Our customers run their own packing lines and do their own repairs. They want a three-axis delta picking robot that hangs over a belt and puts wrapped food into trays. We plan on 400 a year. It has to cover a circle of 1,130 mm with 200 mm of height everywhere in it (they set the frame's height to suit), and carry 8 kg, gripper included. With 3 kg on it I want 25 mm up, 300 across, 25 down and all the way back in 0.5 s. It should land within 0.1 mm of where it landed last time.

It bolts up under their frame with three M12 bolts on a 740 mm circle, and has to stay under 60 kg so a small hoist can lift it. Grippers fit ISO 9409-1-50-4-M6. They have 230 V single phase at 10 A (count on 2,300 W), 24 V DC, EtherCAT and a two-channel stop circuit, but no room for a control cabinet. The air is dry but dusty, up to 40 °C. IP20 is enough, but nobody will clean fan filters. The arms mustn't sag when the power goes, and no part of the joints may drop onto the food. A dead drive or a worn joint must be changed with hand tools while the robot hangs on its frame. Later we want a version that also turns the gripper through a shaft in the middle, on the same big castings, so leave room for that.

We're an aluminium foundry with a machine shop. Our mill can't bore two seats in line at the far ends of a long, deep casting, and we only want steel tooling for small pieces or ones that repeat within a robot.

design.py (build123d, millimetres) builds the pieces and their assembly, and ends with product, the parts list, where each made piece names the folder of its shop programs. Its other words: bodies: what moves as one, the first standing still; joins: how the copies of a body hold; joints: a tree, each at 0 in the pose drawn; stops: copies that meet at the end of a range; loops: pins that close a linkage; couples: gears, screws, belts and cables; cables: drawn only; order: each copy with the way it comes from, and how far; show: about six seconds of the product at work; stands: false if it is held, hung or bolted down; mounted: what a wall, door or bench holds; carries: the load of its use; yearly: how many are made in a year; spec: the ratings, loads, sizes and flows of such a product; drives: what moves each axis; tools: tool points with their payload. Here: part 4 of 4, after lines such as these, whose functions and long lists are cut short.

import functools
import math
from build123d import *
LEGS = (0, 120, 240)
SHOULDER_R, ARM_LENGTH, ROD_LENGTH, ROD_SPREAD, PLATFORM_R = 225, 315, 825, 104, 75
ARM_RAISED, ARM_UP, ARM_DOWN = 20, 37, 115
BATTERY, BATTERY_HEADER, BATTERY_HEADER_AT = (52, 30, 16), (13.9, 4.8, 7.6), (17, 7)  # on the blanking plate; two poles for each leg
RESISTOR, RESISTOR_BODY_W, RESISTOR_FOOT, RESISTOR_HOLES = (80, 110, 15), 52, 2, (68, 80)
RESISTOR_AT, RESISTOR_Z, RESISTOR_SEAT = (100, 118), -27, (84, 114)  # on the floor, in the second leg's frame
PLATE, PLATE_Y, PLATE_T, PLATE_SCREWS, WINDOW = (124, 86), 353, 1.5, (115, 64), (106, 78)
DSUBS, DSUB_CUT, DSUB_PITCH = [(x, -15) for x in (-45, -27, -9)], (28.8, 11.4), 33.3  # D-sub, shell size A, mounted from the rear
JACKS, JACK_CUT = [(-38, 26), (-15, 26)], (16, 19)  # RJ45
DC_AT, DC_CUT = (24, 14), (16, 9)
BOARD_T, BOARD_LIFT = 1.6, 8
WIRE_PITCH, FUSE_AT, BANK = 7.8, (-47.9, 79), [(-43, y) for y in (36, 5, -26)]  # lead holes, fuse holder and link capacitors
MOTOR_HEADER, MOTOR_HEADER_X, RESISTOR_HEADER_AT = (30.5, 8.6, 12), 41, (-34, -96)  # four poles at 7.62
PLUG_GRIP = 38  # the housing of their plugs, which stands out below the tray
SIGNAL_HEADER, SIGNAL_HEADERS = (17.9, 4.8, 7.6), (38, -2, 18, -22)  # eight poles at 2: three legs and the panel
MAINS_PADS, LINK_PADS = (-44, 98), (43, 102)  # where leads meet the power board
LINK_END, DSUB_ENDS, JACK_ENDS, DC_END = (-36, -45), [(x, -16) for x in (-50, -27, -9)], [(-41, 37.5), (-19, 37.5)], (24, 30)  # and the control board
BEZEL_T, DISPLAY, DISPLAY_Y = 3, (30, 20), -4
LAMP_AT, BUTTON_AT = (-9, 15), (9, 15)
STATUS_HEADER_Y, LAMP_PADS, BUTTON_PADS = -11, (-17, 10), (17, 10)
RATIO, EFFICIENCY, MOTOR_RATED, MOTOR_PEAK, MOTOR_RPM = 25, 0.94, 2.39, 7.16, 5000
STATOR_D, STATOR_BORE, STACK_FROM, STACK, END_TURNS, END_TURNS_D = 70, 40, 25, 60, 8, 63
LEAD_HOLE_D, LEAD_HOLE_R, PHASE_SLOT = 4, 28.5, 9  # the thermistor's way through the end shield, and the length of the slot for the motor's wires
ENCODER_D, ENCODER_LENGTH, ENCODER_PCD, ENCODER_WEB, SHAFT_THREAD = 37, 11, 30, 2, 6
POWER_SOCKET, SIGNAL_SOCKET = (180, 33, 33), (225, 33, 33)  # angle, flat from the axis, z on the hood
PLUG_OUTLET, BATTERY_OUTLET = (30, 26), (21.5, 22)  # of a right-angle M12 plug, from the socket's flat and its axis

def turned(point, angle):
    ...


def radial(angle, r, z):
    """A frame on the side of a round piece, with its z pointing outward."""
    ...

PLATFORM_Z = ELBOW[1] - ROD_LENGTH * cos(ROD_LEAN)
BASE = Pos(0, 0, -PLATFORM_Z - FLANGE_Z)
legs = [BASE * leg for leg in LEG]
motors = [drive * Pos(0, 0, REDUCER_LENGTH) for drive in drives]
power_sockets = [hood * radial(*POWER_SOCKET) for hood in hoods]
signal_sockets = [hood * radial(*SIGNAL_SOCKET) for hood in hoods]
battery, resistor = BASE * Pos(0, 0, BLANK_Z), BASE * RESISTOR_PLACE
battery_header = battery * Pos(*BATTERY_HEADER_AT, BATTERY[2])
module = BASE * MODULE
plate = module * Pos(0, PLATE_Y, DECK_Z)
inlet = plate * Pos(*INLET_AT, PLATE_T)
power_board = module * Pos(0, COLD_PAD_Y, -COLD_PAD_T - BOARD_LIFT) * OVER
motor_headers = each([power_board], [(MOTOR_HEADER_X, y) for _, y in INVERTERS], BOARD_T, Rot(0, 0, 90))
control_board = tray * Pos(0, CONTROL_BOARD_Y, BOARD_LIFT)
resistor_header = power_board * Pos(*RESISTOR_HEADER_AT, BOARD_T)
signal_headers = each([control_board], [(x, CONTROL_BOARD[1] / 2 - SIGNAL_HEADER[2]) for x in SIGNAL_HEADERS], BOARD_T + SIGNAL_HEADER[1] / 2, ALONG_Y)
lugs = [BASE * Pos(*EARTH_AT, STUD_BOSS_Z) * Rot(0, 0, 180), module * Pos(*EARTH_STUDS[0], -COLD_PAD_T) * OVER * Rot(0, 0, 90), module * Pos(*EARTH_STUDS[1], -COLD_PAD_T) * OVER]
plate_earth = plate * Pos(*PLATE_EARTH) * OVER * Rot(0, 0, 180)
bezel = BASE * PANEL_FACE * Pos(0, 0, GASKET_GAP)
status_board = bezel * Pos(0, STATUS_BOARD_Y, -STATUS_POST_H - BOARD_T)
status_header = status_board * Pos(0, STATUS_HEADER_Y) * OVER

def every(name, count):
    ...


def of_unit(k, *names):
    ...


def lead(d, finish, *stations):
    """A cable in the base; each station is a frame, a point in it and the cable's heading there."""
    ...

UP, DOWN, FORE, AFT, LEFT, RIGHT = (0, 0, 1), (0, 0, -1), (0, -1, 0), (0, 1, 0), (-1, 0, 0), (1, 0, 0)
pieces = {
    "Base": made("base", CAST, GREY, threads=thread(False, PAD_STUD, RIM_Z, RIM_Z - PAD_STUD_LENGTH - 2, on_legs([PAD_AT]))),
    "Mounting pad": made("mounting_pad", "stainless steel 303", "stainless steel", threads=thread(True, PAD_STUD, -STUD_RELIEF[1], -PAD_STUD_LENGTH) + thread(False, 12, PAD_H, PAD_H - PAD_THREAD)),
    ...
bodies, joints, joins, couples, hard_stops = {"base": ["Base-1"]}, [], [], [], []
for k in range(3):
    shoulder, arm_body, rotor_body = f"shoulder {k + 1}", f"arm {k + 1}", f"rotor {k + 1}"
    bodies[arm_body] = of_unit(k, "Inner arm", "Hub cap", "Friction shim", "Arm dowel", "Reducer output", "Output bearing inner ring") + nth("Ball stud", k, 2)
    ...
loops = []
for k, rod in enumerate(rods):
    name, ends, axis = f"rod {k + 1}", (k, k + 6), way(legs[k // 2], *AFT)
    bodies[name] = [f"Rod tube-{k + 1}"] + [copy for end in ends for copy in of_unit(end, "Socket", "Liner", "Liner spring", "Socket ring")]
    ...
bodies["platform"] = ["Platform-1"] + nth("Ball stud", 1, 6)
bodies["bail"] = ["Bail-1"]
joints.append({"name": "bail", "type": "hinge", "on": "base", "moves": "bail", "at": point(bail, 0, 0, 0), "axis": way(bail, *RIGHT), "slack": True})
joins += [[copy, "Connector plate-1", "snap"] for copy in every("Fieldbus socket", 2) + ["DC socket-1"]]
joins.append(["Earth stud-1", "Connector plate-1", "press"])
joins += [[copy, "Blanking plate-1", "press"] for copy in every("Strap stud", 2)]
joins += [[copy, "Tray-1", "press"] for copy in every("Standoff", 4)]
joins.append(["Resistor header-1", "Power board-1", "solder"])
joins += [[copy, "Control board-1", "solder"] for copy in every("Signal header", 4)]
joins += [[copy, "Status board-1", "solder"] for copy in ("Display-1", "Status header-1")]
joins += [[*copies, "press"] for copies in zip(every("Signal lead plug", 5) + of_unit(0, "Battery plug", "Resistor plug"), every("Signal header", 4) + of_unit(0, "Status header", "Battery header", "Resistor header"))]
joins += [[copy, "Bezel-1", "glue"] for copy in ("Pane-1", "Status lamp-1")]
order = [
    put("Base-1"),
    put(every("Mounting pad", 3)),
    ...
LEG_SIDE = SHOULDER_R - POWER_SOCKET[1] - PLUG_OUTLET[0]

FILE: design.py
motor_ways = [
    (1, [(BASE, (95, -70, 10), (0.6, 0.75, -0.2)), (legs[0], (135, 60, 8), (0.2, 1, 0)), (legs[0], (LEG_SIDE, 170, 0), AFT)]),
    (2, [(BASE, (15, -25, 12), (-0.85, 0.5, -0.15)), (legs[1], (120, 80, 8), (0.5, 1, 0)), (legs[1], (LEG_SIDE, 180, 0), AFT)]),
    (0, [(BASE, (32, -132, 17), (-0.7, 0.65, -0.3)), (BASE, (-14, -106, 12), (-1, 0, 0)), (BASE, (-40, -130, 10), FORE), (BASE, (-18, -160, 7), (0.85, -0.5, 0)), (BASE, (40, -193, 3), (0.8, -0.55, 0))]),
]
signal_ways = [
    [(BASE, (125, 200, 74), (-0.5, 0.8, -0.35)), (BASE, (92, 218, 40), (-0.2, -0.1, -1)), (BASE, (120, 202, 16), (1, -0.1, 0.2)), (BASE, (165, 222, 40), (0.55, 0.8, 0.3))],
    [(BASE, (58, 184, 72), (-1, 0, -0.3)), (legs[1], (140, -20, 60), (0.1, 1, 0)), (legs[1], (166, 170, 48), (0.15, 1, 0))],
    [(BASE, (115, 176, 63), DOWN), (BASE, (112, 146, 35), FORE), (BASE, (85, -150, 35), FORE), (legs[2], (160, 200, 42), (0.55, 0.85, 0))],
]
earth_way = [(BASE, (80, 25, 48), (-1, 0, -0.3)), (BASE, (35, 20, 22), DOWN), (BASE, (60, 16, -5), (1, 0.1, -0.2)), (BASE, (90, 38, -11), (0.2, 0.9, -0.3))]
resistor_way = [(BASE, (108, -150, 2), (-0.6, 0.7, -0.3)), (BASE, (15, -50, -6), (-0.55, 0.85, 0)), (BASE, (-4, 60, -5), AFT), (legs[1], (RESISTOR_AT[0], -10, -7), AFT)]
battery_ways = [[(BASE, (32, 62, 8), (0.6, 0.8, 0.2))], [(BASE, (-25, 10, 28), (-1, 0, 0.1))], [(BASE, (16, -8, -3), FORE), (BASE, (25, -130, 2), FORE)]]
MOTOR_PLUG_END, SIGNAL_PLUG_END, LUG_END = (0, 0, MOTOR_HEADER[2] + PLUG_GRIP), (0, 0, SIGNAL_HEADER[2] + 4), (0, 15, 2)
OUTLET = (PLUG_OUTLET[1], 0, PLUG_OUTLET[0])
BATTERY_PAIR = ((1, "red rubber"), (-1, "black rubber"))


def battery_lead(k, side, colour):
    """One of the pair from the battery's plug to an encoder's; on the way they lie one above the other."""
    between = [(frame, (x, y, z + 0.8 * side), heading) for frame, (x, y, z), heading in [*battery_ways[k], (legs[k], (150, 150, 26), (0.45, 0.9, 0))]]
    start, end = (4 - 4 * k + side, 0, BATTERY_HEADER[2] + 4), (BATTERY_OUTLET[1], 0.8 * side, BATTERY_OUTLET[0])
    return lead(1.3, colour, (battery_header, start, UP), *between, (signal_sockets[k], end, LEFT))


cables = []
for k in range(3):
    header, stations = motor_headers[motor_ways[k][0]], motor_ways[k][1]
    cables += [
        lead(7, "orange rubber", (header, MOTOR_PLUG_END, UP), *stations, (power_sockets[k], OUTLET, LEFT)),
        lead(5.5, "black rubber", (signal_headers[k], SIGNAL_PLUG_END, UP), *signal_ways[k], (signal_sockets[k], OUTLET, LEFT)),
        *[lead(2, f"{colour} rubber", (power_sockets[k], (x, y, LEAD_HOLE_R - POWER_SOCKET[1]), RIGHT), (motors[k] * radial(POWER_SOCKET[0], LEAD_HOLE_R, STACK_FROM + STACK + END_TURNS), (0.3, y, 0), RIGHT)) for colour, x, y in (("brown", 5.3, -2.5), ("black", 5.8, 0), ("grey", 5.3, 2.5))],
        *[lead(2, f"{colour} rubber", (signal_sockets[k], (0, y, -5), DOWN), (signal_sockets[k], (0, y, ENCODER_D / 2 - SIGNAL_SOCKET[1] - 0.1), DOWN)) for colour, y in (("white", -1.5), ("violet", 1.5))],
        *[lead(1.4, f"{colour} rubber", (signal_sockets[k], (3, y, -5), DOWN), (signal_sockets[k], (9, y, -11), RIGHT)) for colour, y in (("red", -2), ("black", 2))],
        *[lead(1, "yellow rubber", (signal_sockets[k], (5.8, y, LEAD_HOLE_R - SIGNAL_SOCKET[1]), RIGHT), (motors[k] * radial(SIGNAL_SOCKET[0], LEAD_HOLE_R, STACK_FROM + STACK + END_TURNS), (0.3, y, 0), RIGHT)) for y in (-0.6, 0.6)],
        *[battery_lead(k, side, colour) for side, colour in BATTERY_PAIR],
        *[lead(1, colour, (signal_sockets[k], (0, 3.6 * side, -5), DOWN), (signal_sockets[k], (0, 3.6 * side, ENCODER_D / 2 - SIGNAL_SOCKET[1] - 0.5), DOWN)) for side, colour in BATTERY_PAIR],
        lead(1.2, "grey rubber", (plate, (*DSUBS[k], -11), DOWN), (control_board, (*DSUB_ENDS[k], BOARD_T), DOWN)),
    ]
cables += [lead(4, "grey rubber", (plate, (*at, PLATE_T - 26), DOWN), (control_board, (*end, BOARD_T), DOWN)) for at, end in zip(JACKS, JACK_ENDS)]

cables += [
    lead(4, "red rubber", (plate, (*DC_AT, PLATE_T - 16), DOWN), (control_board, (*DC_END, BOARD_T), DOWN)),
    lead(2.8, "brown rubber", (inlet, (7, -5.1, -43), FORE), (module, (36, 296, -24), (0.3, -1, -0.3)), (module, (46, 272, -36), FORE), (power_board, (MAINS_PADS[0] - WIRE_PITCH / 2, MAINS_PADS[1], BOARD_T), DOWN)),
    lead(2.8, "blue rubber", (inlet, (-7, -5.1, -43), FORE), (module, (24, 296, -28), (0.5, -1, -0.4)), (module, (38, 272, -36), FORE), (power_board, (MAINS_PADS[0] + WIRE_PITCH / 2, MAINS_PADS[1], BOARD_T), DOWN)),
    lead(6, "white rubber", (resistor_header, MOTOR_PLUG_END, UP), *resistor_way, (resistor, (0, -RESISTOR[1] / 2, 10), AFT)),
    lead(2.8, "green-yellow rubber", (inlet, (0, -1.1, -43), FORE), (lugs[2], LUG_END, FORE)),
    lead(2.8, "green-yellow rubber", (inlet, (0, 5.1, -43), AFT), (inlet, (11, 20, -32), (0.5, 0.4, 0.75)), (plate_earth, LUG_END, FORE)),
    lead(3.5, "green-yellow rubber", (lugs[1], LUG_END, AFT), (module, (9, 275, -24), DOWN), (module, (8, 275, -62), DOWN), *earth_way, (lugs[0], LUG_END, FORE)),
    lead(4, "grey rubber", (power_board, (*LINK_PADS, BOARD_T), UP), (module, (-40, 277, -32), AFT), (control_board, (*LINK_END, BOARD_T), DOWN)),
    lead(5, "grey rubber", (signal_headers[3], SIGNAL_PLUG_END, UP), (BASE, (42, 174, 66), (-1, -0.1, -0.5)), (BASE, (-120, 72, 48), (-0.9, -0.4, 0)), (status_header, (0, 0, 60), DOWN), (status_header, SIGNAL_PLUG_END, DOWN)),
]
for s, colour in ((-1, "red rubber"), (1, "black rubber")):
    cables += [
        lead(1, colour, (bezel, (LAMP_AT[0] + 1.25 * s, LAMP_AT[1], -4.5), FORE), (status_board, (LAMP_PADS[0], LAMP_PADS[1] + 1.27 * s, BOARD_T), DOWN)),
        lead(1, colour, (bezel, (BUTTON_AT[0] + 2 * s, BUTTON_AT[1], BEZEL_T - 18.5), FORE), (status_board, (BUTTON_PADS[0], BUTTON_PADS[1] + 1.27 * s, 0), UP)),
    ]


def shoulder_angles(x, y, depth):
    """The three joint values that bring the platform's balls to x, y and so far below the shoulders."""
    angles = {}
    for k, leg in enumerate(LEGS):
        u, v = turned((x, y), -leg)
        u += PLATFORM_R - SHOULDER_R
        reach = math.hypot(u, depth)
        fold = math.acos((ARM_LENGTH**2 + reach**2 + v**2 - ROD_LENGTH**2) / (2 * ARM_LENGTH * reach))
        angles[f"shoulder {k + 1}"] = round(math.degrees(math.atan2(depth, u) - fold) + ARM_RAISED, 1)
    return angles


SPOTS, TRAVEL_DEPTH, PICK_DEPTH = [(-400, -120), (380, 120), (-150, -400), (180, 380)], 780, 890
show = [{"move": shoulder_angles(*spot, depth), "seconds": seconds} for spot in SPOTS for depth, seconds in ((TRAVEL_DEPTH, 0.7), (PICK_DEPTH, 0.3), (TRAVEL_DEPTH, 0.3))]
show.append({"move": shoulder_angles(0, 0, -PLATFORM_Z), "seconds": 0.8})

product = {
    "name": "Three-axis delta picking robot",
    "yearly": 400,
    "pieces": pieces,
    "bodies": bodies,
    "joins": joins,
    "joints": joints,
    "stops": hard_stops,
    "loops": loops,
    "couples": couples,
    "drives": [
        {
            "joint": f"shoulder {k + 1}",
            "by": of_unit(k, "Stator", "Rotor"),
            "rated": round(MOTOR_RATED * RATIO * EFFICIENCY),
            "peak": round(MOTOR_PEAK * RATIO * EFFICIENCY),
            "speed": MOTOR_RPM * 6 / RATIO,
            "brake": True,
        }
        for k in range(3)
    ],
    "tools": [{"on": "Platform-1", "at": [0, 0, 0], "payload_kg": 8}],
    "carries": [{"on": ["Platform-1"], "newtons": 80}],
    "cables": cables,
    "order": order,
    "show": show,
    "stands": False,
    "mounted": every("Mounting pad", 3),
    "spec": {"grams": 52000, "volts": 230, "watts": 2300, "ip": 20, "mates": [["Platform-1", "PCD 50"], ["Mounting pad-1", "M12"]]},
}
